We run field trials for university robotics groups on a dry, sandy site with loose stones. We need a solar planetary rover prototype: a wheeled vehicle with a solar deck and a camera mast, driven by its own computer or by an operator.

1. Two rovers a year, at a works cost of 20,000 euros each at most.
2. The maker is a small metal prototype shop. There is no money for moulds or dies, and one fitter builds each rover.
3. Mass 35 kg ready to drive, so that two people can lift it, plus 5 kg of instruments on the body.
4. Ready to drive, with its wheels at any angle, it stays within 1.4 m by 1.1 m, and 1.3 m high. The outer solar area folds by hand, out of the lifters' way.
5. It climbs 15° slopes, and takes a 50 mm step square on where a wheel grips with half its load. It turns on the spot.
6. Speed at least 0.08 m/s.
7. 24 V supply and a mean draw of 100 W while driving. It runs two hours without sun, and gathers at least 40 W in full sun. Our chargers give 29.4 V through a 5.5 x 2.5 mm plug.
8. It carries our two cameras, 29 mm cubes with two M3 threads 18 mm apart, at least 0.9 m up. They turn 150° to either side, and from 50° down to 25° up.
9. Our satellite antenna has four M4 threads on a 40 mm square and needs open sky.
10. A button on the rover and a radio signal each stop all motion. The rover then stays put on the slope, and its computer goes on recording.
11. It works in dust and dry weather, not in rain.
12. Battery and fuses can be reached without taking the deck off.

## Design

**What the ground asks**

The parts add up to about 40.6 kg. With 5 kg of instruments that is 447 N. On 15°, with rolling drag at a tenth of the load, the pull is 447 x (0.26 + 0.10) = 161 N. Shared evenly by four wheels of 150 mm radius, that is 6.0 Nm each.

The step is harder. Its edge meets the wheel 48° round from the bottom, and a grip of 0.5 holds only 27°. The other wheels must push with tan 21.6° = 0.40 of the load on the climbing pair. The rear pair is the worse one.

| Layout | Push needed at the rear pair | Push available | Verdict |
|---|---|---|---|
| Four wheels on two rockers | 0.40 x 243 = 97 N | front pair 102 N | nothing left for soil drag |
| The same, with a sprung, driven belly wheel | 0.40 x 222 = 89 N | 71 + 41 = 112 N | chosen |
| Six wheels on rockers and bogies | less | more | two more drives and 18 hoops, against one drive and five hoops; too heavy and dear |

The wheel loads are estimates from the parts' masses.

**Wheels cut from a sphere**

Each corner wheel is a slice of a sphere of 150 mm radius, with the steering axis through its centre. However it is steered, it stays within 153 mm of that axis. A steering fork beside the wheel would add width and scrub, so the gear stands inside the cage.

A moulded tyre would need a mould for eight wheels a year. Instead, nine hoops of 7 x 6 mm bar stand on three ribs, with toothed belting glued on. The axle leans by 10°, which brings two neighbouring hoops within 0.2 mm of the same ground line.

**One drive in six places**

Cost and the single fitter decide this. Four corners, the belly wheel and the pan axis share one cartridge: a 45 mm housing, two 20 x 37 x 9 bearings and a bought planetary gearmotor. The housing is open at both ends, so the press bears on the ring being fitted, and the motor goes in last. A sideways skid puts about 1 kN on the nearer bearing, which bears over 3 kN at rest.

**Keeping the body between its rockers**

Four mitre gears make the rockers turn oppositely, so the body keeps their mean angle. Springs at four corners would let the mast sway. Each rocker turns 24° either way, onto rubber-sleeved pins.

The half shaft carries two wheels, 223 N at 178 mm from its outer bearing, or 40 Nm. At 25 mm outside and 17 mm inside that gives 33 MPa. The arms are milled channels with 6 mm walls, because the wheels stand 136 mm outboard of their inner faces and twist them.

**Pressing the belly wheel down, and lifting it**

By its own weight the link would press with only about 18 N. A 400 N gas spring raises this to 99 N on level ground: (44.6 + 9.6) Nm / 0.547 m. While the wheel pulls at a grip of 0.5, its own pull eases this to 83 N. A snail cam lifts the link for turns on the spot. Its 27.1 mm of rise is spread over 285°, or 5.45 mm a radian. It parks on a round crest or heel, where the roller's force turns nothing back into the gear.

The link is a 20 x 3 mm tube in 7075. With 106 N at the wheel, 483 mm from its block, it sees 51 Nm and 86 MPa.

**Torque, axis by axis**

| Axis | Needed | Rated / peak |
|---|---|---|
| Corner wheel | 6.0 Nm on the slope if shared evenly; at most 122 N x 0.112 m = 13.7 on the step | 7 / 18 Nm |
| Steering | stone under the outer hoop: 122 N x 0.6 x 0.088 m = 6.4 Nm | 8 / 14 Nm |
| Belly wheel | 41 N x 0.104 m = 4.3 Nm | 5 / 12 Nm |
| Lift cam | 1,030 N x 5.45 mm = 5.6 Nm | 6 / 10 Nm |
| Pan | bearing and seal friction | 5 / 12 Nm |
| Tilt | 0.7 kg, centred within 40 mm of the axis: under 0.3 Nm | 1 / 2.5 Nm |

Steering uses a bought worm and a 40-tooth wheel behind a 29:1 gearmotor. Cutting gears for eight corners a year would cost more.

**A thin body under a tall mast**

The body is an octagon, 550 by 270 mm, between a 4 mm floor and a 4 mm top frame. Its sheet walls are 1.5 mm thick. The top frame alone would bend under the mast, so a folded channel beneath it takes the mast's screws and passes their load to both side walls.

The solar panels are 6 mm sandwiches with solid inserts at the hinges. Disc springs give each hinge friction, so a panel stays where it is put.

With the deck's own eight screws alone, the 5 kg of instruments would have no threads to themselves, and each change of instrument would loosen the deck. Four more M4 screws therefore go through the deck into clinch nuts in the side walls' lips, 60 mm apart lengthwise and 241 mm across, between the cells and clear of the folded panels. An instrument plate can stand there on 10 mm wide spacers, under longer screws; these parts aren't in the model yet. Weight centred on them lies 33 mm behind the point that the wheel loads take, and puts 49 x 33 / 882 = 1.8 N more on the rear pair.

**Pieces and processes at two a year**

| Family | Material | Process and what it asks |
|---|---|---|
| Arms, gear case, steering housings, knuckles | 6061-T6 | milled; pockets with cutter-sized corners |
| Drive housings, steering lids, bearing spacers | 6061-T6 | turned; paired seats in one chucking |
| Hub and half shafts | 7075-T6 | turned, anodised |
| Walls, tray, feet, brackets | 5052-H32 | laser-cut and bent; feet also welded |
| Floor, top frame, hub rings | 6061-T6 | laser-cut, then drilled where needed |
| Hoops and wheel ribs | 6061-T6 | hoops rolled in T4, cage welded, then aged |
| Lift cam | stainless 420 | milled, hardened, bore ground |
| Panels | 7075-T6 skins, foam core | laser-cut, bonded flat |

Motors, bearings, seals, gears, gas spring, battery, computer and radio are bought.

**Current, stops and cables**

Two relays in series feed the motors. Their coils hang on the deck button and the radio's stop contact. Computer, controllers and sensors have feeds of their own. When the loop opens, another relay on each motor board shorts the wheel motors.

The corners' cables leave the floor near the rocker pivots, where they move least, and follow the arms. At each corner the wheel motor's cable hangs in a loop to a stay that steers with it. The mast's cables are tied at foot and head, with slack for the whole pan.

**Order of build and service**

Gear case, pivots and arms go under the floor first, then the corners and the belly link. Boards, battery, tray and side walls follow. The top frame slides back along the walls' lips with mast and channel in place. End walls, folding panels and the corner wheels' cages come last.

Four screws free either end wall: the front one for the battery, the rear one for the fuses. The gas spring must be clamped short before an eye is undone.

**Check against the brief**

| Need | Verdict |
|---|---|
| 1 Cost | not costed; bought parts and shop hours must be added up against the 20,000 euros before release; the shared cartridge, bought gears and flat-cut parts serve it |
| 2 No moulds or dies, one fitter | met; cartridges and corners are built as separate units |
| 3 Mass 35 kg | missed: about 40.6 kg; 5.6 kg plus the weight of the brakes must come off the body and the corners, whose lighter parts have to be worked out; the belly link keeps its weight, which helps to press its wheel down |
| 3 Instruments 5 kg | met: their weight is included in the loads above, and four M4 threads under the deck are set aside for them |
| 4 Size | met: 1,215 x 950 x 1,170 mm on level ground, without the tether; about 1,275 long with the rockers on their stops |
| 4 Folding by hand | met: nose and tail fold flat over the deck; the wings, with the tips folded onto them, stand up and lean 17° inward |
| 5 Slope | to be tested: 6.0 of 7 Nm if shared evenly, but uphill the rear pair bears about two thirds of the load, and each of its wheels may need 8 Nm, over the rating though within the peak; on a steady climb, though not at a step, the controller caps these at 7 Nm, or 93 N the pair, which with the belly wheel's 41 N leaves 27 N to the front pair |
| 5 Step | missed: about 20 N to spare before soil drag, which at a tenth of 225 N takes it all; the weight saved must come mostly off the rear pair, where 10 N less eases the push by 4 N |
| 5 Turn on the spot | met: needs 54° in front and 57° behind, has 70° and 58° |
| 6 Speed | met: 0.68 rad/s x 0.15 m = 0.10 m/s, against 0.08 |
| 7 Draw of 100 W | to be tested: 16 W at the ground on the slope, at one third efficiency, plus 24 W of electronics is about 72 W, without the current that holds the brakes open |
| 7 Two hours | met with a new pack: 240 Wh / 100 W = 2.4 h; what it still gives when aged or cold has to be asked of its maker, and a larger one fitted if that is under 200 Wh |
| 7 Sun | to be tested: 0.6 A x (38 + 40) V = 47 W nominal, less for the wings' 16° droop, the cells' heat, the charge controller's loss and for any cells that the mast or the instruments shade; together these may take 7 W, and must be worked out from the makers' data, with stronger cells if they take more |
| 7 Charger | met: 5.5 x 2.5 mm socket in the rear wall, rated at 30 V |
| 8 Cameras | met: each on two M3 screws 18 mm apart, 1.04 m up, 170° to either side, 60° down to 30° up |
| 9 Antenna | met: it sits on four M4 screws on a 40 mm square, and is the highest part |
| 10 Stop | met for both signals, and the computer stays on; holding the slope is missed, as shorted motors may creep; the four wheel motors need brakes that close when the loop opens, at some cost in weight; room behind the motors and cores in their cables are still to be found |
| 11 Dust | to be tested; felt covers the vents |
| 12 Access | met: four screws an end |

Some weak spots stay open. The lift motor has little in reserve: 5.6 of 6 Nm, on an estimate of the gas spring's force. That force has to be measured, warm and fully pressed in, and a stronger motor chosen if the torque passes the rating, as a weaker spring would take push from the step. Steps near the wheel's radius are beyond the drives. Facing up a slope of about 31°, the gas spring would lift the front wheels, so the controller raises the belly wheel above 25°.

The model below has neither the brakes nor the saving in weight that the table asks for. Both must be in it before release; the torque cap is a setting in the controller, to be tried on the slope.

design.py (build123d, millimetres) builds the pieces and their assembly, and ends with product, the parts list, where each made piece names the folder of its shop programs. Its other words: bodies: what moves as one, the first standing still; joins: how the copies of a body hold; joints: a tree, each at 0 in the pose drawn; stops: copies that meet at the end of a range; couples: gears, screws, belts and cables; followers: pushed along until they touch; rolls: how it runs on the floor; springs: their two ends; order: each copy with the way it comes from, and how far; show: about six seconds of the product at work; along: threaded on before the wire is fixed; carries: the load of its use; yearly: how many are made in a year; spec: the ratings, loads, sizes and flows of such a product; drives: what moves each axis; tools: tool points with their payload; harnesses: wires and cables with their ends, holds and runs, cut to length. Part 1 of 4:

FILE: design.py
"""Five-wheel solar rover testbed: four steered hoop wheels on two rockers, a belly wheel, a folding deck and a camera mast."""
from collections import defaultdict
from functools import cache
from math import acos, asin, atan, atan2, cos, degrees, hypot, pi, radians, sin, sqrt, tan

from build123d import *


# ---- Screws and fits
PITCH = {3: 0.5, 4: 0.7, 5: 0.8, 6: 1, 8: 1.25, 12: 1, 16: 1.5, 20: 1, 22: 1}  # fine threads from M12
CLEAR = {3: 3.4, 4: 4.5, 5: 5.5, 6: 6.6}  # ISO 273, medium
CAP_HEAD = {3: 5.5, 4: 7, 5: 8.5, 6: 10, 8: 13}  # ISO 4762
SUNK_HEAD = 2.24  # ISO 10642, times the thread
SLIP, PUSH, LEAD_IN = 0.04, 0.02, 0.5  # play of a pilot, play of a push fit, chamfer
TIGHT, SMALL_SEAT, SEAT, DRIVEN = 0.01, 0.015, 0.02, 0.04  # interference of a light press fit, of N7 seats under and over 18, and of a bush
BUSH_PLAY = 0.07  # play of a shaft in a bush whose bore closes as it is driven in
CLINCH_HOLE, STANDOFF_HOLE, MAGNET_SEAT, SENSOR_H = 5.4, 4.2, (6.1, 3), 9
BEARINGS = {"6905": (25, 42, 9), "6904": (20, 37, 9), "6902": (15, 28, 7), "6901": (12, 24, 6), "6001": (12, 28, 8), "698": (8, 19, 6), "688": (8, 16, 5)}

# ---- Wheels: Z runs outward along the axle, from the steering axis
WHEEL_R, CAMBER = 150, 10
HOOP_W, HOOP_T, HOOP_PITCH = 7, 6, 18
HOOP_STATIONS = range(-2, 7)
HOOP_R = {letter: round(sqrt(WHEEL_R**2 - (k * HOOP_PITCH) ** 2)) for k, letter in enumerate("ABCDEFG")}  # over the tread
TREAD_T, LUG_H, LUG_PITCH = 4, 1.6, 12.7
BELLY_HOOPS = [34 + 15 * k for k in range(5)]
RIBS, RIB_T, RIB_NOTCH, RIB_IN_R = 3, 5, 2.5, 129
DISC_D, DISC_T, DISC_Z, DISC_PILOT = 110, 4, 114, 28
RING_D, RING_BORE, RING_T, RING_SLOT_R, RING_WAIST, RING_LOBE = 108, 68, 10, 42, 84, 32  # a lobe for each rib
RIB_ROOT, RIB_HOOK = 24, 6  # a rib hooks under its ring, and is welded across its back and up its rim
RIB_CLEAR = 0.8  # a rib ends under its ring's face, so that the disc seats on the ring whatever that plate's thickness
HUB_CIRCLE, RING_CIRCLE, RING_PAIR = 50, 96, 13

# ---- Drive cartridge, the same in all five wheels and in the mast
DRIVE_D, DRIVE_SEAT, DRIVE_FLANGE_T, DRIVE_PILOT, DRIVE_CIRCLE = 45, 24, 5, 42, 53
DRIVE_WALL, DRIVE_END, MOTOR_RING_D = (56, 62), 106, 39
DRIVE_BEARINGS, SPACER_Z, LOCK_NUT_H = (71, 90), 85, 7.7
MOTOR_PILOT, MOTOR_CIRCLE, MOTOR_SHAFT, MOTOR_KEY = 22, 28, 10, 3
HUB_START, HUB_SOCKET, HUB_KEY_END, HUB_KEY_R = 62.5, 22, 79, 6.4
LONG_MOTOR_END, SHORT_MOTOR_END = -46, -28

# ---- Steering gear: Z up from the axle, Y outward
STEER_R, STEER_BACK, STEER_LOW, STEER_HIGH, LID_TOP = 31, 62, 30, 68, 79
STEER_ROOM, LID_CIRCLE = 46, 53
STEER_BEARINGS, END_FLOAT = (35.5, 58.5), 0.2
STEER_STOP, STEER_MIDDLE = 55, {"Front": 19, "Rear": -4}  # half the stop groove, and a right wheel's angle at its middle
STEER_PIN, STEER_PIN_R, STEER_GROOVE_W, STEER_GROOVE_DEPTH = 5, 21, 6, 4.5
KNUCKLE_TOP, KNUCKLE_LOW, KNUCKLE_HALF, KNUCKLE_BACK, KNUCKLE_PILOT = 24, -28, 25, -22, 10
STAY_HALF, STAY_ROOT, STAY_RISE, STAY_TIE, STAY_SCREWS = 7, 30, 20, 70, [(0, -9), (0, -24)]
SPINDLE_FLANGE_T, SPINDLE_TOP = 5, 72.5
MODULE, WORM_TEETH, WORM_PITCH_D, HOB_PITCH_D, WORM_FACE, BACKLASH = 1, 40, 16, 24, 10, 0.15
WORM_Y, WORM_Z = -(MODULE * WORM_TEETH + WORM_PITCH_D) / 2, 50.5
WORM_HALF, WORM_BEARINGS, WORM_HEX, WORM_SOCKET = 12, (-25, 22), 4, (22, 28)
LEAD_ANGLE = degrees(atan(MODULE / WORM_PITCH_D))
KEY_W, KEY_L, KEY_FLOOR, KEY_TOP = 5, 12, 4.5, 9.8  # DIN 6885 on a 15 shaft

# ---- Rockers: X forward and Y up from the pivot, Z outward
PIVOT_Z, ROCK, STOP_SQUEEZE = 350, 24, 1  # with a stop sleeve squeezed to half its wall, the rear arm's knee is 11 under the deck
FRONT_X, REAR_X = 447, -435
REAR_ARM_Y, REAR_ARM_W, FRONT_ARM_W = 148, 38, 45
FRONT_ARM_Y = REAR_ARM_Y + REAR_ARM_W
ARM_WEB, ARM_FLANGE, ARM_PAD, ARM_HUB_WALL, ARM_FOOT, PAD_H = 6, 6, 12, 12, -82, 19  # the walls bear the twist of the outboard wheels
REAR_ARM = [(110, 13), (0, 35), (-330, 82, 60), (-428, 56, 6), (-450, ARM_FOOT), (-396, ARM_FOOT), (-364, 16, 8.5), (0, -33), (110, -50)]
FRONT_ARM = [(-82, 46), (-82, -22), (0, -33), (323, ARM_FOOT), (417, ARM_FOOT), (400, -45, 3), (0, 35)]
REAR_BLOCK, FRONT_BLOCK = -76, 56  # where the channels begin
REAR_TAPER, FRONT_TAPER, NOSE_POCKET = (62, 110), (-36, -82), 18
REAR_SLOTS = [(-269 + 73.5 * k, 30.5 - 10 * k) for k in range(3)]
FRONT_SLOTS = [(93 + 75 * k, -20 - 11.5 * k) for k in range(3)]
SLOT_L, SLOT_W, SLOT_ANGLE = 58, 17, -41
TIP_WINDOW = [(290, -37, 5), (306, -62, 5), (390, -63, 4.2), (390, -53, 4.2)]
TIE_SLOTS, TIE_SLOT = [82 + 68 * k for k in range(4)], (30, 5)
ROCKER_CIRCLE, SHAFT_D, SHAFT_FLANGE_T = 50, 25, 6
LOCK_SCREW, LOCK_SEAT, LAP_SCREWS = (-60, 4), 14, [(48, 15), (48, -28)]
STOP_ARM, STOP_D, STOP_L, STOP_PIN, STOP_SEAT, STOP_VENT = 52, 16, 30, 12, 20, 5.5
FOOT_REACH, FOOT_SLOPE, FOOT_TOE, FOOT_T, FOOT_BEND, FOOT_RIB_T = 136, 40, 38, 8, 12, 3
FOOT_SEAT, FOOT_HALF, FOOT_TAB = 34, 24, 22
FOOT_TOP = {"Front": (326 - FRONT_X, 416 - FRONT_X), "Rear": (-450 - REAR_X, -396 - REAR_X)}
FOOT_BOLTS = {"Front": [342, 370, 398], "Rear": [-434, -423, -412]}
FOOT_BOLT_UP = 10
DOWEL_D, DOWEL_SEAT, DOWEL_SPAN = 5, 8, 39  # two dowels take the drive's moment in each foot's lap
FOOT_WINDOW = [(-24, 48, 3), (3, 48, 3), (-24, 92, 3), (-72, 92, 3)]

# ---- Differential
MITRE_MODULE, MITRE_TEETH, MITRE_FACE, MITRE_BACK, MITRE_BORE, MITRE_HUB, MITRE_PIN_AT, MITRE_PIN = 2.5, 20, 11, 42, 20, 36, 35, 6
CASE_X, CASE_Y, CASE_LOW, CASE_ROOM_X, CASE_ROOM_Y, CASE_FLOOR, BUSH_D = 56, 48, -32, 44, 40, 3, 24
PIVOT_PILOT, END_SHIM = 3, 0.5  # the inner bearing stands out of its housing and centres it on the case
PIVOT_HALF, PIVOT_END, PIVOT_BEARINGS = 32, 136, (CASE_Y - PIVOT_PILOT, 120)
GEAR_LID, GEAR_LID_SCREWS = (86, 96), (37, 20)
KEEL_T, KEEL_HALF, KEEL_END, KEEL_SCREWS_Y = 3, 12, 116, (68, 88, 108)
SENSOR_PLATE, SENSOR_SCREWS = (52, 26, 5), [(-19, 0), (19, 0)]

# ---- Body: shut against dust for trials in dry weather, not against rain
BODY_REAR, BODY_FRONT, BODY_HALF, CORNER, CORNER_LAP = -380, 170, 135, 75, 22
FLOOR_Z, FLOOR_T, WALL_T, WALL_BEND, WALL_LIP, FRAME_T, SHEET_T = 375, 4, 1.5, 2, 22, 4, 2
DECK_Z, PANEL_T, SKIN_T, PANEL_SLEEVE = 592, 6, 0.5, 7
FLOOR_TOP, FRAME_TOP, CORE_T = FLOOR_Z + FLOOR_T, DECK_Z - PANEL_T, PANEL_T - 2 * SKIN_T
WALL_TOP = FRAME_TOP - FRAME_T
WALL_MID, WALL_H = (FLOOR_TOP + WALL_TOP) / 2, WALL_TOP - FLOOR_TOP
LIP_SCREW, FORE_SCREW_Y, REAR_SCREW_PITCH = 13, 38, 60
LAP_SCREW, LAP_SCREW_Z = 15, {"Front": (-70, 60), "Rear": (-35, 70)}  # a driver reaches them over the rockers, and the mast bearer slides in over their nuts
DECK_SCREWS_X, FLOOR_SCREWS_X = [-271 + 92 * k for k in range(4)] + [-163, -103], [-282, -164, -76, 72]  # the deck's last two on each side are for instruments
VENTS = [(u, -66 + 35 * k) for u in (32, 68) for k in range(4)]
VENT_FILTER, VENT_FILTER_AT = (156, 62, 3), 52
GROMMET_HOLE, GROMMET_BORE, AERIAL_GROMMET_HOLE = 12, 8.5, 6
FLOOR_GROMMETS = [(45, -76), (-45, -76), (45, 76), (-45, 76), (-218, -40)]
FRAME_GROMMET, FRAME_GROMMET_HOLE, SOLAR_GROMMET = (-53, 0), 18, (18, -48)
FRAME_WINDOWS = [[(-354, -50), (-296, -108), (-228, -108), (-228, 108), (-296, 108), (-354, 50)], [(-208, -108), (-76, -108), (-76, 108), (-208, 108)],
                 [(-56, -108), (50, -108), (50, -90), (12, -66), (-56, -66)], [(58, -74), (96, -98), (144, -50), (144, 50), (96, 98), (58, 74)]]
BEARER_HALF, BEARER_END, BEARER_DEPTH, BEARER_FORK = 33, 110, 30, (26, 40)  # the channel under the mast
BEARER_STEP, BEARER_TAB, BEARER_SCREW_PITCH, BEARER_BELLY = 2, 16, 14, (40, 42)  # its flanges are deepest under the mast
SEALANT_H, SOLAR_BUNDLE = 4, 2.6
CHARGE_SOCKET, MAIN_SWITCH, TETHER = (-30, -45), (-30, 0), (30, 0)  # on the rear wall
STOP_BUTTON, STOP_BUTTON_ROOM = (6, 88), 30  # on the deck, left of the mast
MOTOR_BOARD, POWER_BOARD, BOARD_T, BOARD_EDGE, STANDOFF_L = (130, 70), (100, 130), 1.6, 4.5, 14
MOTOR_BOARDS_AT, POWER_BOARD_AT = [(-135, -74), (-135, 74), (-135, 0)], (-288, 0)
WALL_HEADER, HEADER_PEGS = (-20, 56), [(-5.17, -6.03), (10.87, -6.03)]  # Mega-Fit 2x2 on the power board
BATTERY, BATTERY_X, STRAP_W, STRAP_FOOT, BATTERY_PAD, PAD_SQUEEZE = (84, 140, 112), 103, 30, 20, 3, 1
BATTERY_BUFFER = (90, 60, 25)
TRAY, TRAY_POSTS, TRAY_WINDOW, APRON_STEP = (108, 220), (44, 102), 64, 3
TRAY_UNITS = {"Computer": (0, 96, 84, 34), "Charge controller": (72, 72, 48, 30), "Radio": (-72, 72, 48, 22)}  # y, length, width, height
IMU, IMU_SCREWS = (36, 36, 14), [(-9, 0), (9, 0)]

# ---- Belly link: X forward and Y up from its pivot, Z to the right
LINK_PIVOT, LINK_L, LINK_RISE, LINK_DROP = (-322, 0, 210), 557, 1.7, 30
TUBE_D, TUBE_WALL, TUBE_ENDS, TUBE_PINS = 20, 3, (34, 430), (54, 412)
BLOCK_HALF, BLOCK_H, BLOCK_BACK, BLOCK_END, LINK_PIN_D = 13, 16, -17, 74, 12
ROLLER_PIN, ROLLER_D, ROLLER_W, ROLLER_FACE, ROLLER_RACE, ROLLER_WASHER = 10, 30, 15, 14, 16, 23  # yoke track roller NATR10
HORN_HEAD, FORK_W, FORK_DEPTH, FORK_BORE = 12, ROLLER_W + 0.3, 30, ROLLER_PIN - 0.03  # the horn is a fork round the roller
LINK_BOSS, LINK_SHOULDER, LINK_ENDS, LINK_SEAT = 24, 16, (-40, 14), 7  # a long boss sets the bearings wide apart
LINK_BORE = BEARINGS["6001"][1] + PUSH  # the hangers slide over the link's outer rings, which are bonded
HANGER_IN, HANGER_T, LEFT_HANGER_IN, LEFT_HANGER_T, HANGER_SCREWS = 15, 12, 41, 10, [-8, 29, 66]
HANGER_SPACER, SPACER_SCREWS = (-49, -19, 20, 35), [(-43, 27.5), (-25, 27.5)]
HANGER = [(-18, 52, 8), (-50, 36, 5), (-50, 19, 5), (-20, 12, 8), (-20, -18, 4), (18, -18, 8), (30, 22, 8), (76, 22, 6), (76, FLOOR_Z - LINK_PIVOT[2]), (-18, FLOOR_Z - LINK_PIVOT[2])]
HANGER_WINDOW = [(-4, 34, 7), (20, 34, 7), (20, 96, 7), (62, 96, 7), (62, 142, 7), (-4, 142, 7)]
CAM_X, CAM_Y, CAM_R, CAM_HEEL, CAM_W, CAM_HUB, CAM_HUB_L, CAM_FILLET = 54, 57, 38, 10.9, 8, 20, 8, 0.5
CAM_DWELL, CAM_RISE, CAM_TURN, CAM_EASE = 8, 285, 325, 0.1  # degrees of half the crest, of the spiral and of the travel; the spiral is so much flatter at the crest
CAM_SHAFT_D, CAM_SEAT, LIFT_SHAFT, LIFT_SHAFT_END = 14, BEARINGS["6901"][2], 8, -6
CAM_AT, CAM_PIN_Z, ROLLER_AT = (CAM_X, CAM_Y), (CAM_W + CAM_HUB_L) / 2, (CAM_X - CAM_R - ROLLER_D / 2, CAM_Y)
GAS_N, GAS_ROD, GAS_TUBE, GAS_TUBE_L, GAS_STROKE, GAS_OPEN = 400, 6, 15, 86, 60, 180  # the gas spring that presses the belly wheel down
EYE_D, EYE_W, EYE_L, EYE_PIN, EYE_COLLAR, EYE_PLAY, EYE_WASHER = 14, 10, 16, 8, (12, 5), 0.4, (5.3, 10, 1)
GAS_TOP, GAS_FOOT, GAS_Z = (47, 153), (90, 34), EYE_COLLAR[1] + (EYE_W + EYE_PLAY) / 2 - LEFT_HANGER_IN  # its eyes, on the left hanger and on the link
LUG = [(36, 6), (BLOCK_END, 6), (BLOCK_END, 12, 7), (102, 31, 7), (92, 48, 7), (48, BLOCK_H, 7), (36, BLOCK_H)]
LUG_Z, LUG_T = 2 * GAS_Z + LEFT_HANGER_IN, 10
LIFT_SCREWS = [(x, y) for x in (-14, 14) for y in (-12, 28)]  # 5840 worm gearmotor
END_BLOCK, END_BLOCK_SIDE, END_SCREWS, PLATE_Z, PLATE_T = (394, 440), 14, [(x, y) for x in (403, 431) for y in (-8, 8)], 40, 8
WHEEL_PLATE = [(394, -16, 3), (470, -16, 40), (593, -42, 30), (593, 34, 30), (538, 42, 20), (506, 92, 6), (488, 92, 6), (440, 16, 20), (394, 16, 3)]
PLATE_WINDOW = [(462, 6, 6), (516, 0, 6), (516, 40, 6), (498, 68, 6)]
BUMPER = [(415, 165), (418, 112, 6), (434, 108, 6), (446, 128, 4), (504, 106, 3), (508, 120, 3), (462, 142, 10), (458, 165)]
BUMPER_T, BUMPER_SCREWS = 15, [425, 448]
FEELER_D, FEELER_L, FEELER_LEAN, FEELER_SEAT = 5, 155, 14, (-13, -18)

# ---- Deck
DECK_REAR, DECK_FRONT, DECK_HALF, NOTCH_X, FORE_START, SEAM = -420, 203, 180, -76, 48, 1.5
HINGE_GAP, END_DROOP, WING_DROOP = 4.5, 4, 16
TAIL_L, TAIL_HALF, NOSE_L, NOSE_HALF = 178, 184, 160, 77
WING_Y, WING_IN, WING_OUT, WING_REAR, WING_KNEE, WING_POINT = 185, 11, 204, -256, -84, 198
TIP_L, TIP_KNEE, TIP_HINGE = 354, 172, 104
WING_HINGES = (-213, 84)
LEAF_T, LEAF_W, LEAF_SCREW = 5, 26, 19
WASHER_T, SPRING_STACK = 0.5, 3.1  # disc springs press the knuckles onto fibre washers
END_LEAF = dict(length=76, knuckles=32, half=3.5, back=6.5, top=3.5, under=14.5, droop=END_DROOP, screws=31)
WING_LEAF = dict(length=45, knuckles=44, half=4.5, back=7, top=9, under=12, droop=WING_DROOP, screws=15)
NOTCH_HALF, NOTCH_DEPTH = END_LEAF["knuckles"] / 2 + 1, END_LEAF["back"] + 1 - HINGE_GAP  # for the knuckles
INSERTS = {"End insert": (HINGE_GAP - LEAF_SCREW, 17, 43), "Fore insert": (HINGE_GAP - LEAF_SCREW, 40, 46),  # from and to, away from the hinge from its screws, and half the width
           "Wing insert": (WING_IN - LEAF_SCREW, DECK_HALF - WING_Y + LEAF_SCREW, 27)}  # in the deck it lies the other way round
BOND_GAP = 0.2
END_AXIS = END_LEAF["under"] - LEAF_T - PANEL_T  # over the panels' faces
BUFFER_D, BUFFERS = 8, {"Deck": [(-249, -124), (-249, 124)], "Fore": [(122, -113), (122, 113)], "Wing": [(-70, 165)]}  # folded panels rest on these
CELL_T, CELL_GAP, RIBBON, PAD = 0.6, 2.5, 1.5, 4
CELLS = {  # rows of cells: x from, x to, y from, y to, cells along x, cells along y
    "Deck": [(-362, -80, -35, 35, 6, 2), *[(x, x + 90, y, y + 74, 2, 2) for x in (-362, -266, -170) for y in (-115, 41)], (-368, -272, -170, -132, 2, 1),
             (-368, -272, 132, 170, 2, 1), (-160, 35, -170, -132, 4, 1), (-160, 35, 132, 170, 4, 1), (-64, 35, -113, -76, 2, 1), (-64, -16, 76, 113, 1, 1)],
    "Fore": [(54, 102, -72, 72, 1, 3), (105, 150, -102, 102, 1, 5), (154, 198, -136, -68, 1, 2), (154, 198, 68, 136, 1, 2)],
    "Nose": [(14, 59, -134, -58, 1, 2), (14, 59, 58, 134, 1, 2), (62, 106, -102, 102, 1, 5), (109, 153, -72, 72, 1, 3)],
    "Tail": [(28, 172, -178, 178, 3, 4)],
    "Wing": [(-157, 38, 18, 57, 4, 1), (-231, 38, 60, 100, 6, 1), (-231, -36, 103, 143, 4, 1), (-231, -83, 146, 187, 3, 1)],
    "Tip": [(18, 296, 20, 59, 6, 1), (43, 236, 62, 102, 4, 1), (43, 213, 105, 145, 4, 1), (16, 160, 148, 190, 3, 1)],
}
PADS = {  # a solder pad for each wire of a lead
    "Deck": [[(-416, 48), (-416, 41)], [(-60, -176), (-67, -176)], [(-60, 176), (-67, 176)], [(-72, -14 - 6 * k) for k in range(4)]],
    "Fore": [[(200.5, 48), (200.5, 41)], [(51, -66), (51, -72)]], "Nose": [[(8.5, 102), (8.5, 109)]], "Tail": [[(8.5, -102), (8.5, -109)]],
    "Wing": [[(10, 14), (17, 14)], [(-252, 152), (-252, 146)]], "Tip": [[(8.5, 194), (8.5, 201)]],
}

# ---- Mast and head
LOWER_TUBE, UPPER_TUBE = (70, 2, 608, 816), (65, 1.5, 831, 1028)  # diameter, wall, from, to
MAST_TIE_Z, MAST_TIE_W, MAST_BUNDLE, HEAD_TIE_REACH = 618, 4.8, 9.3, 16
MAST_CIRCLE, MAST_SPIGOT, GLUE_GAP, MAST_BORE = 64, 22, 0.5, 52
SLEEVE_BORE, SLEEVE_BORE_DEPTH, SLEEVE_D = 62.4, 75, 62.3  # the upper tube is bored for the pan sleeve
HEAD_Z, HEAD_T, HEAD_REAR, HEAD_FRONT, HEAD_HALF = 1040, 4, -60, 94, 35
POST_D, POST_L, POSTS = 12, 70, [(64, -18), (64, 18), (-52, -12), (-52, 12)]
PAN_Z, SLEEVE_SCREW_Z = HEAD_Z - DISC_Z, 1000
PAN_RANGE, PAN_PIN, PAN_GROOVE_W, PAN_GROOVE_DEPTH = 170, 4, 5, 4.5  # a pin in a groove homes the pan and guards its cables
TILT_X, TILT_Z, TILT_POSE, TILT_D, TILT_HALF = 9, 1080, 30, 8, 52
TILT_RANGE, TILT_OVERRUN, TILT_STOP_R, TILT_STOP_PIN, TILT_STOP_SEAT = (-60, 30), 4, 20, 4, 9  # two pins meet a pillow block's flanks
PILLOW_W, PILLOW_T, PILLOW_SCREW = 26, 8, 8
TILT_MOTOR_SCREWS, TILT_PIN, TILT_PINS = [(21, 0), (36, 0)], 2.5, (-45, 15, 45)
WEDGE_IN, WEDGE_OUT, WEDGE_TOP, WEDGE_LOW, WEDGE_HALF, WEDGE_RIDGE = 37, 85, 26, -8, 25, 54
BRACKET_T, BRACKET_HALF, BRACKET_SLOPE, BRACKET_DROP = 3, 30, 56, 70
BRACKET_SCREWS, BRACKET_SPARE = [(u, v) for u in (-20, 20) for v in (14, 24)], [(u, v) for u in (-20, 20) for v in (36, 47)]
CAMERA, CAMERA_AT, CAMERA_SCREWS = 29, (9, 24), [(-8, -9), (-8, 9)]
CAMERA_CABLE, CLIP_W, CLIP_T, CLIP_REACH, CLIP_HOLE, CLIP_TURN = 3, 7, 1, 6, BRACKET_SPARE[0], 40  # a P-clip on each bracket, near the tilt axis
GPS_SCREWS, GPS_SOCKET = [(x, y) for x in (-20, 20) for y in (-20, 20)], -55
AERIAL_AT, AERIAL_BASE_H, AERIAL_BASE_T, AERIAL_SCREWS = (-48, 56), 58, 20, [(-21, 0), (-12, 0)]

X, Y, Z = Vector(1, 0, 0), Vector(0, 1, 0), Vector(0, 0, 1)
UP, DOWN = (Align.CENTER, Align.CENTER, Align.MIN), (Align.CENTER, Align.CENTER, Align.MAX)


def ring_of(diameter, count, start=0):
    return [polar(diameter / 2, start + k * 360 / count) for k in range(count)]


def polar(radius, angle):
    return radius * cos(radians(angle)), radius * sin(radians(angle))


def corners(x, y, at=(0, 0)):
    return [(at[0] + i * x, at[1] + j * y) for i in (-1, 1) for j in (-1, 1)]


# ---- Sizes that follow from those above
AXLE_Z = max(HOOP_R[letter] * cos(radians(CAMBER)) + (k * HOOP_PITCH + HOOP_W / 2) * sin(radians(CAMBER)) for k, letter in enumerate(HOOP_R))
RIB_ANGLES = [270 + k * 360 / RIBS for k in range(RIBS)]
HUB_SCREWS = ring_of(HUB_CIRCLE, 3, 90)
RING_SCREWS = [polar(RING_CIRCLE / 2, angle + side * RING_PAIR) for angle in RIB_ANGLES for side in (-1, 1)]
DRIVE_SCREWS = [polar(DRIVE_CIRCLE / 2, angle) for angle in (45, 135, 240, 300)]  # clocks the cartridge
MOTOR_SCREWS, LID_SCREWS = ring_of(MOTOR_CIRCLE, 4, 45), ring_of(LID_CIRCLE, 4, 45)
SPINDLE_SCREWS, FOOT_SCREWS, WORM_MOTOR_SCREWS = corners(19, 7), corners(14, 7, (0, 15)), [(0, -14), (0, 14)]
ROCKER_SCREWS, MAST_SCREWS = ring_of(ROCKER_CIRCLE, 6), ring_of(MAST_CIRCLE, 6, 30)
CASE_SCREWS, PIVOT_SCREWS = corners(50, 36), corners(26, 23, (0, 83))
STOP_ANGLE = degrees(asin((FLOOR_Z - PIVOT_Z - STOP_D / 2 + STOP_SQUEEZE) / STOP_ARM)) - ROCK
STOP_PINS = [polar(STOP_ARM, STOP_ANGLE), polar(STOP_ARM, 180 - STOP_ANGLE)]
FOOT_L = (FOOT_REACH - FOOT_TOE) / cos(radians(FOOT_SLOPE)) - FOOT_BEND * tan(radians(45 - FOOT_SLOPE / 2))
TAB_Z = AXLE_Z + STEER_LOW + (FOOT_REACH - FOOT_TOE) * tan(radians(FOOT_SLOPE)) + FOOT_BEND * tan(radians(45 - FOOT_SLOPE / 2))
FOOT_DOWELS = {end: [bolts[1] + way * DOWEL_SPAN / 2 for way in (-1, 1)] for end, bolts in FOOT_BOLTS.items()}
SIDE_Y = BODY_HALF - WALL_T
KEEL_SCREWS = [(0, side * y) for y in KEEL_SCREWS_Y for side in (-1, 1)]
PAN_STOP = PAN_RANGE + 1
PAN_GROOVE = [polar(DRIVE_CIRCLE / 2, angle) for angle in range(-PAN_STOP, PAN_STOP + 1)]
AERIAL_HOLES = [(AERIAL_AT[0] + x, AERIAL_AT[1] + y) for x, y in AERIAL_SCREWS]
STEER_GROOVE = [polar(STEER_PIN_R, 90 + angle) for angle in range(-STEER_STOP, STEER_STOP + 1)]
STEER_PINS = {(side, end): polar(STEER_PIN_R, side * (middle - 90)) for side in (-1, 1) for end, middle in STEER_MIDDLE.items()}  # a left spindle is fitted half a turn round
TILT_FLANK = degrees(acos((PILLOW_W + TILT_STOP_PIN + DRIVEN) / 2 / TILT_STOP_R)) - TILT_OVERRUN
TILT_STOPS = [polar(TILT_STOP_R, -TILT_FLANK - TILT_RANGE[0]), polar(TILT_STOP_R, 180 + TILT_FLANK - TILT_RANGE[1])]
REAR_SCREWS, FORE_SCREWS = [(BODY_REAR + LIP_SCREW, k * REAR_SCREW_PITCH) for k in (-1, 0, 1)], [(BODY_FRONT - LIP_SCREW, side * FORE_SCREW_Y) for side in (-1, 1)]
DECK_SCREWS = [(x, side * (SIDE_Y - LIP_SCREW)) for x in DECK_SCREWS_X for side in (-1, 1)]
FLOOR_SCREWS = [(x, side * (SIDE_Y - LIP_SCREW)) for x in FLOOR_SCREWS_X for side in (-1, 1)]
HANGER_FEET = [(LINK_PIVOT[0] + x, y) for x in HANGER_SCREWS for y in (-HANGER_IN - HANGER_T / 2, LEFT_HANGER_IN + LEFT_HANGER_T / 2)]
CORNER_SCREWS = [(x, z) for end, x in (("Rear", BODY_REAR + CORNER + LAP_SCREW), ("Front", BODY_FRONT - CORNER - LAP_SCREW)) for z in LAP_SCREW_Z[end]]
OCTAGON = [(BODY_FRONT, BODY_HALF - CORNER), (BODY_FRONT - CORNER, BODY_HALF), (BODY_REAR + CORNER, BODY_HALF), (BODY_REAR, BODY_HALF - CORNER)]
OCTAGON = [(x, y, 4) for x, y in OCTAGON] + [(x, -y, 4) for x, y in OCTAGON[::-1]]
BOARD_HOLES = {size: corners(size[0] / 2 - BOARD_EDGE, size[1] / 2 - BOARD_EDGE) for size in (MOTOR_BOARD, POWER_BOARD)}
STANDOFFS = [(at[0] + x, at[1] + y) for size, ats in ((MOTOR_BOARD, MOTOR_BOARDS_AT), (POWER_BOARD, [POWER_BOARD_AT])) for at in ats for x, y in BOARD_HOLES[size]]
UNIT_SCREWS = {name: [(8 - length / 2, 8 - width / 2), (length / 2 - 8, width / 2 - 8)] for name, (_, length, width, _) in TRAY_UNITS.items()}

# ---- Turned sections: (diameter, z) and a chamfer or none; up the outside, then down the bore
DRIVE_HOUSING = [(MOTOR_RING_D, 21, 0.5), (DRIVE_PILOT - SLIP, 21, 0.5), (DRIVE_PILOT - SLIP, DRIVE_SEAT), (61, DRIVE_SEAT, 0.3), (61, DRIVE_SEAT + DRIVE_FLANGE_T, 0.3),
                 (DRIVE_D, DRIVE_SEAT + DRIVE_FLANGE_T), (DRIVE_D, DRIVE_END, 1), (37 - TIGHT, DRIVE_END, 0.5), (37 - TIGHT, DRIVE_WALL[1], 0.3), (MOTOR_RING_D, DRIVE_WALL[1])]
MOTOR_RING = [(MOTOR_PILOT, DRIVE_WALL[0], 0.3), (MOTOR_RING_D - PUSH, DRIVE_WALL[0], 0.3), (MOTOR_RING_D - PUSH, DRIVE_WALL[1], 0.3), (16, DRIVE_WALL[1], 0.3),
              (16, DRIVE_WALL[1] - 1.2), (MOTOR_PILOT, DRIVE_WALL[1] - 1.2)]
HUB_SHAFT = [(0, HUB_START), (20, HUB_START, 0.8), (20, 70.5), (20 + TIGHT, 72.5), (20 + TIGHT, 99), (25, 99, 0.5), (25, 108), (64, 108, 0.5), (64, DISC_Z, 0.5),
             (DISC_PILOT - SLIP, DISC_Z), (DISC_PILOT - SLIP, DISC_Z + 2, 0.5), (0, DISC_Z + 2)]
HUB_RELIEF = (18.4, 70.5, 72.5)  # diameter, from, to
BEARING_SPACER = [(26.5, 80.1, 0.5), (37 - SLIP, 80.1, 0.5), (37 - SLIP, 90, 0.5), (26.5, 90, 0.5)]
BEARING_SLEEVE = [(20.1, 80, 0.3), (24, 80, 0.3), (24, 90, 0.3), (20.1, 90, 0.3)]  # a tenth longer than the spacer, so that the nut clamps the inner rings only
SPINDLE = [(0, 21), (KNUCKLE_PILOT - SLIP, 21, 0.5), (KNUCKLE_PILOT - SLIP, KNUCKLE_TOP), (52, KNUCKLE_TOP, 0.3), (52, KNUCKLE_TOP + SPINDLE_FLANGE_T, 0.3),
           (18, KNUCKLE_TOP + SPINDLE_FLANGE_T), (18, STEER_BEARINGS[0], 0.5), (15 + TIGHT, STEER_BEARINGS[0]), (15 + TIGHT, 42), (15 - PUSH, 42.5), (15 - PUSH, 65, 0.5),
           (12, 65), (12, SPINDLE_TOP, 0.8), (0, SPINDLE_TOP)]
SPINDLE_RELIEF = (10.4, 65, 67)
STEERING_LID = [(28 + PUSH, 59, 0.5), (STEER_ROOM - SLIP, 59, 0.5), (STEER_ROOM - SLIP, STEER_HIGH), (2 * STEER_R, STEER_HIGH), (2 * STEER_R, LID_TOP, 0.5),
                (0, LID_TOP), (0, 74), (23, 74), (23, 65.5), (28 + PUSH, 65.5)]
WORM = [(0, -25), (8 - PUSH, -25, 0.5), (8 - PUSH, -19), (11, -19), (11, -WORM_HALF), (WORM_PITCH_D + 2 * MODULE, -WORM_HALF), (WORM_PITCH_D + 2 * MODULE, WORM_HALF),
        (11, WORM_HALF), (11, 22), (8 - PUSH, 22), (8 - PUSH, 28, 0.5), (0, 28)]
WORM_WHEEL = [(15, -8, 0.5), (19, -8), (19, -7), (26, -7), (26, -WORM_FACE / 2), (MODULE * (WORM_TEETH + 3), -WORM_FACE / 2), (MODULE * (WORM_TEETH + 3), WORM_FACE / 2),
              (26, WORM_FACE / 2), (26, 7), (19, 7), (19, 8), (15, 8, 0.5)]
HALF_SHAFT = [(0, 20), (MITRE_BORE - PUSH, 20, 1), (MITRE_BORE - PUSH, 42.5), (SHAFT_D - PUSH, 42.5, 0.5), (SHAFT_D - PUSH, 129 + END_SHIM), (30, 129 + END_SHIM, 0.5),
              (30, REAR_ARM_Y - SHAFT_FLANGE_T), (62, REAR_ARM_Y - SHAFT_FLANGE_T, 0.5), (62, REAR_ARM_Y, 0.5), (SHAFT_D - SLIP, REAR_ARM_Y), (SHAFT_D - SLIP, 231, 1), (0, 231)]
HALF_SHAFT_BORE = (17, 160)  # diameter, depth
MESH_SHIM = [(SHAFT_D + 0.1, MITRE_BACK, 0.3), (MITRE_HUB, MITRE_BACK, 0.3), (MITRE_HUB, PIVOT_BEARINGS[0] - 0.8), (30, PIVOT_BEARINGS[0] - 0.8), (30, PIVOT_BEARINGS[0]),
             (SHAFT_D + 0.1, PIVOT_BEARINGS[0], 0.3)]
CROSS_SHAFT = [(0, 1 - CASE_X), (MITRE_BORE - BUSH_PLAY, 1 - CASE_X, 1), (MITRE_BORE - BUSH_PLAY, CASE_X, 1), (0, CASE_X)]
CROSS_SHAFT_BORE = (12, 100)  # diameter, depth
BUSH = [(MITRE_BORE, MITRE_BACK + 0.05, 0.3), (32, MITRE_BACK + 0.05), (32, CASE_ROOM_X), (BUSH_D + DRIVEN, CASE_ROOM_X), (BUSH_D + DRIVEN, CASE_X - 1, 0.5), (MITRE_BORE, CASE_X - 1, 0.3)]
LINK_PIN = [(0, LINK_ENDS[0] - 7), (LINK_PIN_D + TIGHT, LINK_ENDS[0] - 7, 0.5), (LINK_PIN_D + TIGHT, LINK_ENDS[1] + 7, 0.5), (0, LINK_ENDS[1] + 7)]
EYE_SLEEVE_L = EYE_COLLAR[1] + EYE_W + EYE_PLAY
EYE_SLEEVE = [(5.2, 0), (EYE_COLLAR[0], 0, 0.3), (*EYE_COLLAR, 0.3), (EYE_PIN, EYE_COLLAR[1]), (EYE_PIN, EYE_SLEEVE_L, 0.3), (5.2, EYE_SLEEVE_L)]
CAM_SHAFT = [(0, -LEFT_HANGER_IN - CAM_SEAT), (12 - PUSH, -LEFT_HANGER_IN - CAM_SEAT, 0.5), (12 - PUSH, END_FLOAT - LEFT_HANGER_IN), (CAM_SHAFT_D - PUSH, END_FLOAT - LEFT_HANGER_IN, 0.3),
             (CAM_SHAFT_D - PUSH, HANGER_IN, 0.3), (12 - PUSH, HANGER_IN), (12 - PUSH, HANGER_IN + CAM_SEAT, 0.5), (0, HANGER_IN + CAM_SEAT)]
CAM_SOCKET = (LIFT_SHAFT + 0.2, HANGER_IN + CAM_SEAT - LIFT_SHAFT_END + 1)  # diameter, depth; with its play, the motor's shaft takes torque only
LOWER_FIT, UPPER_FIT = (tube[0] - 2 * tube[1] - GLUE_GAP for tube in (LOWER_TUBE, UPPER_TUBE))
MAST_FOOT = [(MAST_BORE, FRAME_TOP, 0.5), (78, FRAME_TOP, 0.5), (78, 598), (90, 598, 1), (90, LOWER_TUBE[2], 1), (LOWER_FIT, LOWER_TUBE[2]),
             (LOWER_FIT, LOWER_TUBE[2] + MAST_SPIGOT, 1), (61, LOWER_TUBE[2] + MAST_SPIGOT, 0.5), (61, 604), (MAST_BORE, 604, 1)]
MAST_COLLAR = [(58, LOWER_TUBE[3] - MAST_SPIGOT, 0.5), (LOWER_FIT, LOWER_TUBE[3] - MAST_SPIGOT, 1), (LOWER_FIT, LOWER_TUBE[3]), (78, LOWER_TUBE[3], 0.5), (78, UPPER_TUBE[2], 1),
               (UPPER_FIT, UPPER_TUBE[2]), (UPPER_FIT, UPPER_TUBE[2] + MAST_SPIGOT, 1), (58, UPPER_TUBE[2] + MAST_SPIGOT, 0.5)]
PAN_SLEEVE = [(DRIVE_D + 0.1, DRIVE_SEAT + DRIVE_FLANGE_T, 0.8), (SLEEVE_D, DRIVE_SEAT + DRIVE_FLANGE_T, 0.5), (SLEEVE_D, UPPER_TUBE[3] - PAN_Z),
              (UPPER_TUBE[0], UPPER_TUBE[3] - PAN_Z), (UPPER_TUBE[0], DRIVE_END, 0.5), (DRIVE_D + 0.1, DRIVE_END, 0.5)]
POST = [(0, 0), (POST_D, 0, 0.5), (POST_D, POST_L, 0.5), (0, POST_L)]
TILT_SHAFT = [(0, -TILT_HALF), (TILT_D - PUSH, -TILT_HALF, 0.5), (TILT_D - PUSH, TILT_HALF, 0.5), (0, TILT_HALF)]


# ======== Features. A plane's normal points out of the face that a hole goes into.

def on(origin, normal=Z, x=X):
    return Plane(origin=origin, x_dir=x, z_dir=normal)


def level(z):
    return Plane.XY.offset(z)


def beneath(z, points):
    """The face that looks down at height z, and points of the plan on it."""
    return on((0, 0, z), -Z), [(x, -y) for x, y in points]


def outline(points, corner=fillet):
    """A polygon; a third number rounds or chamfers that corner."""
    turn = sum(a[0] * b[1] - a[1] * b[0] for a, b in zip(points, points[1:] + points[:1]))
    with BuildSketch() as sketch:
        Polygon(*[p[:2] for p in (points if turn > 0 else points[::-1])], align=None)
        for x, y, size in (p for p in points if len(p) == 3):
            corner(sketch.vertices().sort_by_distance((x, y, 0))[0], size)
    return sketch.sketch


def oblong(x0, x1, y0, y1, radius=0):
    return [(x, y, radius) if radius else (x, y) for x, y in ((x0, y0), (x1, y0), (x1, y1), (x0, y1))]


def prism(points, length, plane=Plane.XY, mode=Mode.ADD):
    extrude(plane * outline(points), length, dir=plane.z_dir, mode=mode)


def turned(section, mode=Mode.ADD, corner=chamfer):
    revolve(Plane.XZ * outline([(p[0] / 2, *p[1:]) for p in section], corner), Axis.Z, mode=mode)


def barrel(outside, z0, z1, bore=0, mode=Mode.ADD):
    turned(oblong(bore, outside, z0, z1), mode)


def boss(plane, diameter, length):
    with Locations(plane):
        Cylinder(diameter / 2, length, align=UP)


def drilled(plane, points, diameter, depth):
    with Locations(*[plane.location * Pos(*p) for p in points]):
        Cylinder(diameter / 2, depth, align=DOWN, mode=Mode.SUBTRACT)


def coned(plane, points, diameter, mouth):
    with Locations(*[plane.location * Pos(*p) for p in points]):
        Cone(diameter / 2, mouth / 2, (mouth - diameter) / 2, align=DOWN, mode=Mode.SUBTRACT)


def bored(plane, diameter, depth, at=(0, 0)):
    """A fitting bore with its lead-in."""
    drilled(plane, [at], diameter, depth)
    coned(plane, [at], diameter, diameter + 2 * LEAD_IN)


def tapped(plane, points, size, depth):
    """A blind thread, drilled three pitches deeper."""
    drilled(plane, points, size, depth)
    drilled(plane, points, size - PITCH[size], depth + 3 * PITCH[size])


def sunk(plane, points, size, depth):
    drilled(plane, points, CLEAR[size], depth)
    coned(plane, points, CLEAR[size], SUNK_HEAD * size)


def cross_hole(z, diameter, across, way=Y):
    drilled(on(way * across / 2 + Z * z, way, Z), [(0, 0)], diameter, across)


def sleeve_seats(diameter, z, start=180, count=3):
    return [on((x, y, z), (x, y, 0), Z) for x, y in ring_of(diameter, count, start)]


def stop_groove(radius, middle, half, width, z0, z1):
    """A round-ended groove about Z, half degrees to either side of middle."""
    revolve(Rot(0, 0, middle - half) * (Plane.XZ * outline(oblong(radius - width / 2, radius + width / 2, z0, z1))), Axis.Z, 2 * half, mode=Mode.SUBTRACT)
    drilled(level(z1), [polar(radius, middle + way * half) for way in (-1, 1)], width, z1 - z0)


def bend_planes(parent, start, end, angle, thickness, radius):
    """Root, bend axis and underside of a flange on an edge that has its sheet to the right."""
    a, b = parent.from_local_coords(start), parent.from_local_coords(end)
    root = on((a + b) / 2, parent.z_dir, b - a)
    height = thickness + radius if angle > 0 else -radius
    return root, Axis(root.origin + root.z_dir * height, root.x_dir * angle), Plane(root.location * Pos(0, 0, height) * Rot(angle, 0, 0) * Pos(0, 0, -height))


def flange(parent, start, end, angle, thickness, radius, shape):
    """Bends a flange up from an edge. shape is its length or its outline, from the middle of that edge."""
    root, axis, plane = bend_planes(parent, start, end, angle, thickness, radius)
    half = hypot(end[0] - start[0], end[1] - start[1]) / 2
    revolve(on(root.origin, -root.y_dir, root.x_dir) * outline(oblong(-half, half, 0, thickness)), axis, abs(angle))
    prism(shape if isinstance(shape, list) else oblong(-half, half, 0, shape), thickness, plane)
    return plane


def other_hand(piece):
    with BuildPart() as part:
        add(piece)
        mirror(about=Plane.YZ, mode=Mode.REPLACE)
    return part.part


def tooth_flank(module, teeth, backlash):
    """Radius and half angle of a 20 degree involute tooth at its root, pitch circle and tip."""
    pitch = module * teeth / 2
    base = pitch * cos(radians(20))
    involute = lambda r: tan(acos(min(base / r, 1))) - acos(min(base / r, 1))
    return [(r, (pi * module / 2 - backlash) / 2 / pitch + involute(pitch) - involute(r)) for r in (pitch - 1.25 * module, pitch, pitch + module)]


# ======== Wheels

def hoop(letter):
    with BuildPart() as part:
        barrel(2 * (HOOP_R[letter] - TREAD_T), -HOOP_W / 2, HOOP_W / 2, 2 * (HOOP_R[letter] - TREAD_T - HOOP_T))
    return part.part


def make_hoop_a(): return hoop("A")
def make_hoop_b(): return hoop("B")
def make_hoop_c(): return hoop("C")
def make_hoop_d(): return hoop("D")
def make_hoop_e(): return hoop("E")
def make_hoop_f(): return hoop("F")
def make_hoop_g(): return hoop("G")


def make_tread(letter):
    """Toothed belting, glued on with its teeth outward."""
    radius = HOOP_R[letter]
    lugs = round(2 * pi * (radius - TREAD_T) / LUG_PITCH)
    lug = [(-0.27, LUG_H), (-0.2, 0), (0.2, 0), (0.27, LUG_H)]
    with BuildPart() as part:
        prism([polar(radius - drop, 270 + (k + share) * 360 / lugs) for k in range(lugs) for share, drop in lug], HOOP_W, level(-HOOP_W / 2))
        Cylinder(radius - TREAD_T, HOOP_W, mode=Mode.SUBTRACT)
    return part.part


def rib_crest(hoops):
    """The outer edge of a rib, notched for each (z, radius over the tread)."""
    points, half = [], HOOP_W / 2 + 0.15
    for z, radius in hoops:
        seat = sqrt((radius - TREAD_T - HOOP_T) ** 2 - (RIB_T / 2) ** 2)
        points += [(seat + RIB_NOTCH, z - half), (seat, z - half), (seat, z + half), (seat + RIB_NOTCH, z + half)]
    return points


def rib_root():
    """The end of a rib that stands in the ring's slot and hooks under it."""
    back = DISC_Z - RING_T
    return [(RING_SLOT_R, DISC_Z - RIB_CLEAR), (RING_SLOT_R, back), (RING_BORE / 2, back), (RING_BORE / 2, back - RIB_HOOK)]

def make_wheel_rib():
    crest = rib_crest([(k * HOOP_PITCH, HOOP_R["ABCDEFG"[abs(k)]]) for k in HOOP_STATIONS])[1:-1]
    start, heel = crest[0][1], DISC_Z - RIB_ROOT
    with BuildPart() as part:
        with BuildSketch():
            with BuildLine():
                Polyline((RIB_IN_R - 1, start), *crest, (RING_D / 2 + 8, DISC_Z - RIB_CLEAR), *rib_root(), (RING_SLOT_R, heel), (RING_D / 2, heel))
                ThreePointArc((RING_D / 2, heel), (92, 83), (118, 50))
                ThreePointArc((118, 50), (RIB_IN_R + 1, 0), (RIB_IN_R - 1, start))
            make_face()
        extrude(amount=RIB_T)
    return part.part


def make_belly_rib():
    crest = rib_crest([(z, HOOP_R["G"]) for z in BELLY_HOOPS])[1:-1]
    inside, heel = crest[0][0] - 10, DISC_Z - 14
    with BuildPart() as part:
        prism([*crest, (crest[0][0] - 4, DISC_Z - RIB_CLEAR, 14), *rib_root(), (inside - 4, heel, 14), (inside, crest[0][1])], RIB_T)
    return part.part


def make_hub_ring():
    with BuildPart() as part:
        with BuildSketch() as plan:
            Circle(RING_WAIST / 2)
            with PolarLocations(RING_D / 2, RIBS, RIB_ANGLES[0]):
                Rectangle(RING_D - RING_BORE, RING_LOBE)
            Circle(RING_D / 2, mode=Mode.INTERSECT)
            fillet(plan.vertices(), 5)
            Circle(RING_BORE / 2, mode=Mode.SUBTRACT)
        extrude(amount=RING_T)
        with PolarLocations(RING_SLOT_R, RIBS, RIB_ANGLES[0]):
            Box(RING_D / 2, RIB_T + 0.2, RING_T, align=(Align.MIN, Align.CENTER, Align.MIN), mode=Mode.SUBTRACT)
        drilled(level(RING_T), RING_SCREWS, 3, RING_T)
    return part.part


def make_hub_disc():
    with BuildPart() as part:
        barrel(DISC_D, 0, DISC_T, DISC_PILOT)
        drilled(level(DISC_T), HUB_SCREWS, CLEAR[5], DISC_T)
        drilled(level(DISC_T), RING_SCREWS, CLEAR[3], DISC_T)
    return part.part


# ======== Drive cartridge

SPACER_SEATS = [on(way * DRIVE_D / 2 + Z * SPACER_Z, way, Z) for way in (X, -X)]
MOTOR_RING_Z = sum(DRIVE_WALL) / 2
MOTOR_RING_SEATS = sleeve_seats(DRIVE_D, MOTOR_RING_Z, count=len(MOTOR_SCREWS))  # between the motor's screws


def make_drive_housing():
    with BuildPart() as part:
        turned(DRIVE_HOUSING)
        drilled(level(DRIVE_SEAT + DRIVE_FLANGE_T), DRIVE_SCREWS, CLEAR[4], DRIVE_FLANGE_T)
        for seat in SPACER_SEATS:
            sunk(seat, [(0, 0)], 4, 6)
        for seat in MOTOR_RING_SEATS:
            sunk(seat, [(0, 0)], 3, 6)
    return part.part


def make_motor_ring():
    with BuildPart() as part:
        turned(MOTOR_RING)
        sunk(level(DRIVE_WALL[1]), MOTOR_SCREWS, 3, DRIVE_WALL[1] - DRIVE_WALL[0])
        for seat in MOTOR_RING_SEATS:
            drilled(seat, [(0, 0)], 3, 13)
    return part.part


def make_hub_shaft():
    with BuildPart() as part:
        turned(HUB_SHAFT)
        barrel(22, *HUB_RELIEF[1:], HUB_RELIEF[0], Mode.SUBTRACT)
        bored(on((0, 0, HUB_START), -Z), MOTOR_SHAFT, HUB_SOCKET)
        drilled(on((0, 0, HUB_START), -Z), [(0, 0)], MOTOR_SHAFT - 0.2, HUB_SOCKET + 1)
        prism(oblong(0, HUB_KEY_R, -MOTOR_KEY / 2, MOTOR_KEY / 2), HUB_KEY_END - HUB_START, level(HUB_START), Mode.SUBTRACT)
        drilled(level(DISC_Z), HUB_SCREWS, 5, 6)
        drilled(level(DISC_Z), DRIVE_SCREWS, 8, 6)  # the housing's screws go in through these
        drilled(level(DISC_Z), [(DRIVE_CIRCLE / 2, 0)], PAN_PIN, 6)  # takes a stop pin in the mast only
    return part.part


def make_bearing_spacer():
    with BuildPart() as part:
        turned(BEARING_SPACER)
        cross_hole(SPACER_Z, 4, DRIVE_D, X)
    return part.part


def make_bearing_sleeve(): return plain_turned(BEARING_SLEEVE)


def make_gearmotor(end):
    """Planetary gear, motor and encoder in one line."""
    with BuildPart() as part:
        barrel(36, end + 52, DRIVE_WALL[0])
        barrel(28, end, end + 52)
        barrel(MOTOR_PILOT - SLIP, DRIVE_WALL[0], DRIVE_WALL[0] + 2)
        drilled(level(DRIVE_WALL[0]), MOTOR_SCREWS, 3, 8)
        drilled(level(DRIVE_WALL[0] + 2), [(0, 0)], MOTOR_SHAFT + SLIP, 16)
    return part.part


def make_gearmotor_shaft():
    with BuildPart() as part:
        barrel(MOTOR_SHAFT - TIGHT, DRIVE_WALL[0] - 14, HUB_KEY_END)
        prism(oblong(0, HUB_KEY_R - 0.2, TIGHT - MOTOR_KEY / 2, MOTOR_KEY / 2 - TIGHT), 13, level(HUB_KEY_END - 14))
    return part.part


# ======== Steering gear

AXLE = on((0, 0, 0), (0, *polar(1, -CAMBER)), -X)
KNUCKLE_FACE = Plane(AXLE.location.inverse() * Pos(0, 0, KNUCKLE_TOP))
WORM_LINE = on((0, WORM_Y, WORM_Z), -X, Y)
FOOT_FACE = on((0, -FOOT_TOE, STEER_LOW), (0, *polar(1, 90 - FOOT_SLOPE)), -X)  # the foot's upper face; Y runs up its slope
FLIP = Rot(0, 180, 0)


def make_knuckle():
    top = lambda z: (KNUCKLE_TOP + z * sin(radians(CAMBER))) / cos(radians(CAMBER))
    with BuildPart() as part:
        prism([(KNUCKLE_LOW, KNUCKLE_BACK), (top(KNUCKLE_BACK), KNUCKLE_BACK), (top(DRIVE_SEAT), DRIVE_SEAT), (KNUCKLE_LOW, DRIVE_SEAT)],
              2 * KNUCKLE_HALF, Plane.YZ.offset(-KNUCKLE_HALF))
        fillet(part.edges().filter_by(Axis.Z).group_by(Axis.Y)[0], 12)
        drilled(level(DRIVE_SEAT), [(0, 0)], 37, DRIVE_SEAT - KNUCKLE_BACK)
        bored(level(DRIVE_SEAT), DRIVE_PILOT, 4)
        tapped(level(DRIVE_SEAT), DRIVE_SCREWS, 4, 9)
        tapped(KNUCKLE_FACE, SPINDLE_SCREWS, 4, 8.5)
        bored(KNUCKLE_FACE, KNUCKLE_PILOT, 9)
        drilled(Plane(STAY_SEAT.offset(SHEET_T).location * FLIP), STAY_SCREWS, 3, 11)
    return part.part


def make_steering_housing():
    end = WORM_LINE.offset(STEER_R)
    with BuildPart() as part:
        with BuildSketch(level(STEER_LOW)):
            Circle(STEER_R)
            Rectangle(2 * STEER_R, STEER_BACK, align=(Align.CENTER, Align.MAX))
        extrude(amount=STEER_HIGH - STEER_LOW)
        prism(oblong(-STEER_BACK, STEER_BACK, -5, STEER_BACK), -STEER_R, FOOT_FACE, Mode.SUBTRACT)
        bored(level(STEER_HIGH), STEER_ROOM, STEER_HIGH - 42.5)
        bored(level(42.5), 28 + PUSH, 7 + END_FLOAT)
        drilled(level(STEER_BEARINGS[0]), [(0, 0)], 24, STEER_BEARINGS[0] - STEER_LOW)
        bored(end, 19 + PUSH, STEER_R - WORM_BEARINGS[0] + END_FLOAT)  # the motor seats on its flange, not on the worm's bearings
        drilled(end, [(0, 0)], 13, STEER_R - WORM_BEARINGS[0] + 1)
        tapped(end, WORM_MOTOR_SCREWS, 3, 6.5)
        tapped(level(STEER_HIGH), LID_SCREWS, 3, 6.5)
        tapped(Plane(FOOT_FACE.location * FLIP), FOOT_SCREWS, 4, 8.2)
        stop_groove(STEER_PIN_R, 90, STEER_STOP, STEER_GROOVE_W, STEER_LOW, STEER_LOW + STEER_GROOVE_DEPTH)
    return part.part


def make_steering_lid():
    with BuildPart() as part:
        turned(STEERING_LID)
        drilled(level(LID_TOP), [(0, 0)], 12, 5)
        sunk(level(LID_TOP), LID_SCREWS, 3, LID_TOP - STEER_HIGH)
    return part.part


def make_spindle():
    with BuildPart() as part:
        turned(SPINDLE)
        barrel(13, *SPINDLE_RELIEF[1:], SPINDLE_RELIEF[0], Mode.SUBTRACT)
        with BuildSketch(on((KEY_FLOOR, 0, WORM_Z), X, Z)):
            SlotOverall(KEY_L, KEY_W)
        extrude(amount=KEY_W, mode=Mode.SUBTRACT)
        sunk(level(KNUCKLE_TOP + SPINDLE_FLANGE_T), SPINDLE_SCREWS, 4, SPINDLE_FLANGE_T)
        drilled(level(KNUCKLE_TOP + SPINDLE_FLANGE_T), STEER_PINS.values(), STEER_PIN, SPINDLE_FLANGE_T)  # one for the stop pin of each corner
        drilled(level(SPINDLE_TOP), [(0, 0)], *MAGNET_SEAT)
    return part.part


def make_key():
    with BuildPart() as part:
        with BuildSketch():
            SlotOverall(KEY_L - SLIP, KEY_W - TIGHT)
        extrude(amount=KEY_W)
    return part.part


def make_worm():
    lead, pitch_r = pi * MODULE, WORM_PITCH_D / 2
    gap = [(pitch_r + rise, side * (lead / 4 + rise * tan(radians(20)))) for rise, side in ((-1.25, -1), (1.2, -1), (1.2, 1), (-1.25, 1))]
    with BuildPart() as groove:
        with BuildLine():
            turn = Helix(lead, lead, pitch_r)
        sweep(Plane.XZ * outline(gap), turn, is_frenet=True)
    with BuildPart() as part:
        turned(WORM)
        for k in range(-5, 5):
            add(Pos(0, 0, k * lead) * groove.part, mode=Mode.SUBTRACT)
        drilled(level(WORM_SOCKET[1]), [(0, 0)], WORM_HEX + 0.1, 8)
        prism(ring_of(WORM_HEX / cos(pi / 6), 6), WORM_SOCKET[1] - WORM_SOCKET[0], level(WORM_SOCKET[0]), Mode.SUBTRACT)
    return part.part


def make_worm_wheel():
    """Throated: each gap is the track of a hob that is larger than the worm, and leans by the lead angle."""
    flank, step, hob = tooth_flank(MODULE, WORM_TEETH, BACKLASH), 360 / WORM_TEETH, (MODULE * WORM_TEETH + HOB_PITCH_D) / 2
    left, right = ([polar(r, side * (step / 2 - degrees(half))) for r, half in flank] for side in (1, -1))
    x, y = left[2][0] + MODULE, left[2][1] + MODULE / 2
    with BuildPart() as gap:
        with BuildSketch():
            with BuildLine():
                ThreePointArc(*right)
                Polyline(right[2], (x, -y), (x, y), left[2])
                ThreePointArc(*left[::-1])
                Line(left[0], right[0])
            make_face()
        revolve(axis=Axis((hob, 0, 0), Y))
    with BuildPart() as part:
        turned(WORM_WHEEL)
        Torus(-WORM_Y, WORM_PITCH_D / 2 - MODULE, mode=Mode.SUBTRACT)
        with PolarLocations(hob, WORM_TEETH, step / 2):
            add(Rot(-LEAD_ANGLE, 180, 0) * Pos(-hob, 0, 0) * gap.part, mode=Mode.SUBTRACT)
        prism(oblong(0, KEY_TOP, -KEY_W / 2, KEY_W / 2), 16, level(-8), Mode.SUBTRACT)
    return part.part


STAY_SEAT = on((0, KNUCKLE_LOW - SHEET_T, KNUCKLE_BACK), Y)  # on the axle's frame; Y runs toward the motor's tail
STAY_BEND = (Plane.XY, (-STAY_HALF, 0), (STAY_HALF, 0), STAY_RISE, SHEET_T, WALL_BEND)


def make_lead_stay():
    """Guards the wheel motor's plug from below, and carries the tie that steers with it."""
    with BuildPart() as part:
        prism([(-STAY_HALF, -STAY_ROOT, 3), (STAY_HALF, -STAY_ROOT, 3), (STAY_HALF, 0), (-STAY_HALF, 0)], SHEET_T)
        edge = [(STAY_HALF, 0), (STAY_HALF, 8), (3, STAY_TIE - 2), (2, STAY_TIE - 2), (2, STAY_TIE + 2), (3, STAY_TIE + 2), (3, STAY_TIE + 4)]
        flange(*STAY_BEND, edge + [(-x, y) for x, y in edge[::-1]])
        drilled(level(SHEET_T), STAY_SCREWS, CLEAR[3], SHEET_T)
    return part.part


def make_steering_motor():
    with BuildPart() as part:
        prism(oblong(-11, 11, -17.5, 17.5, 6), 3)
        barrel(21.8, 3, 63)
        barrel(19 - SLIP, -3, 0, 14)
        drilled(level(3), WORM_MOTOR_SCREWS, CLEAR[3], 3)
        drilled(level(10), [(0, 0)], 6 + SLIP, 10)
    return part.part


def make_steering_motor_shaft():
    with BuildPart() as part:
        barrel(6, -2, 10)
        prism(ring_of((WORM_HEX - SLIP) / cos(pi / 6), 6), 6.5, level(-8.5))
    return part.part
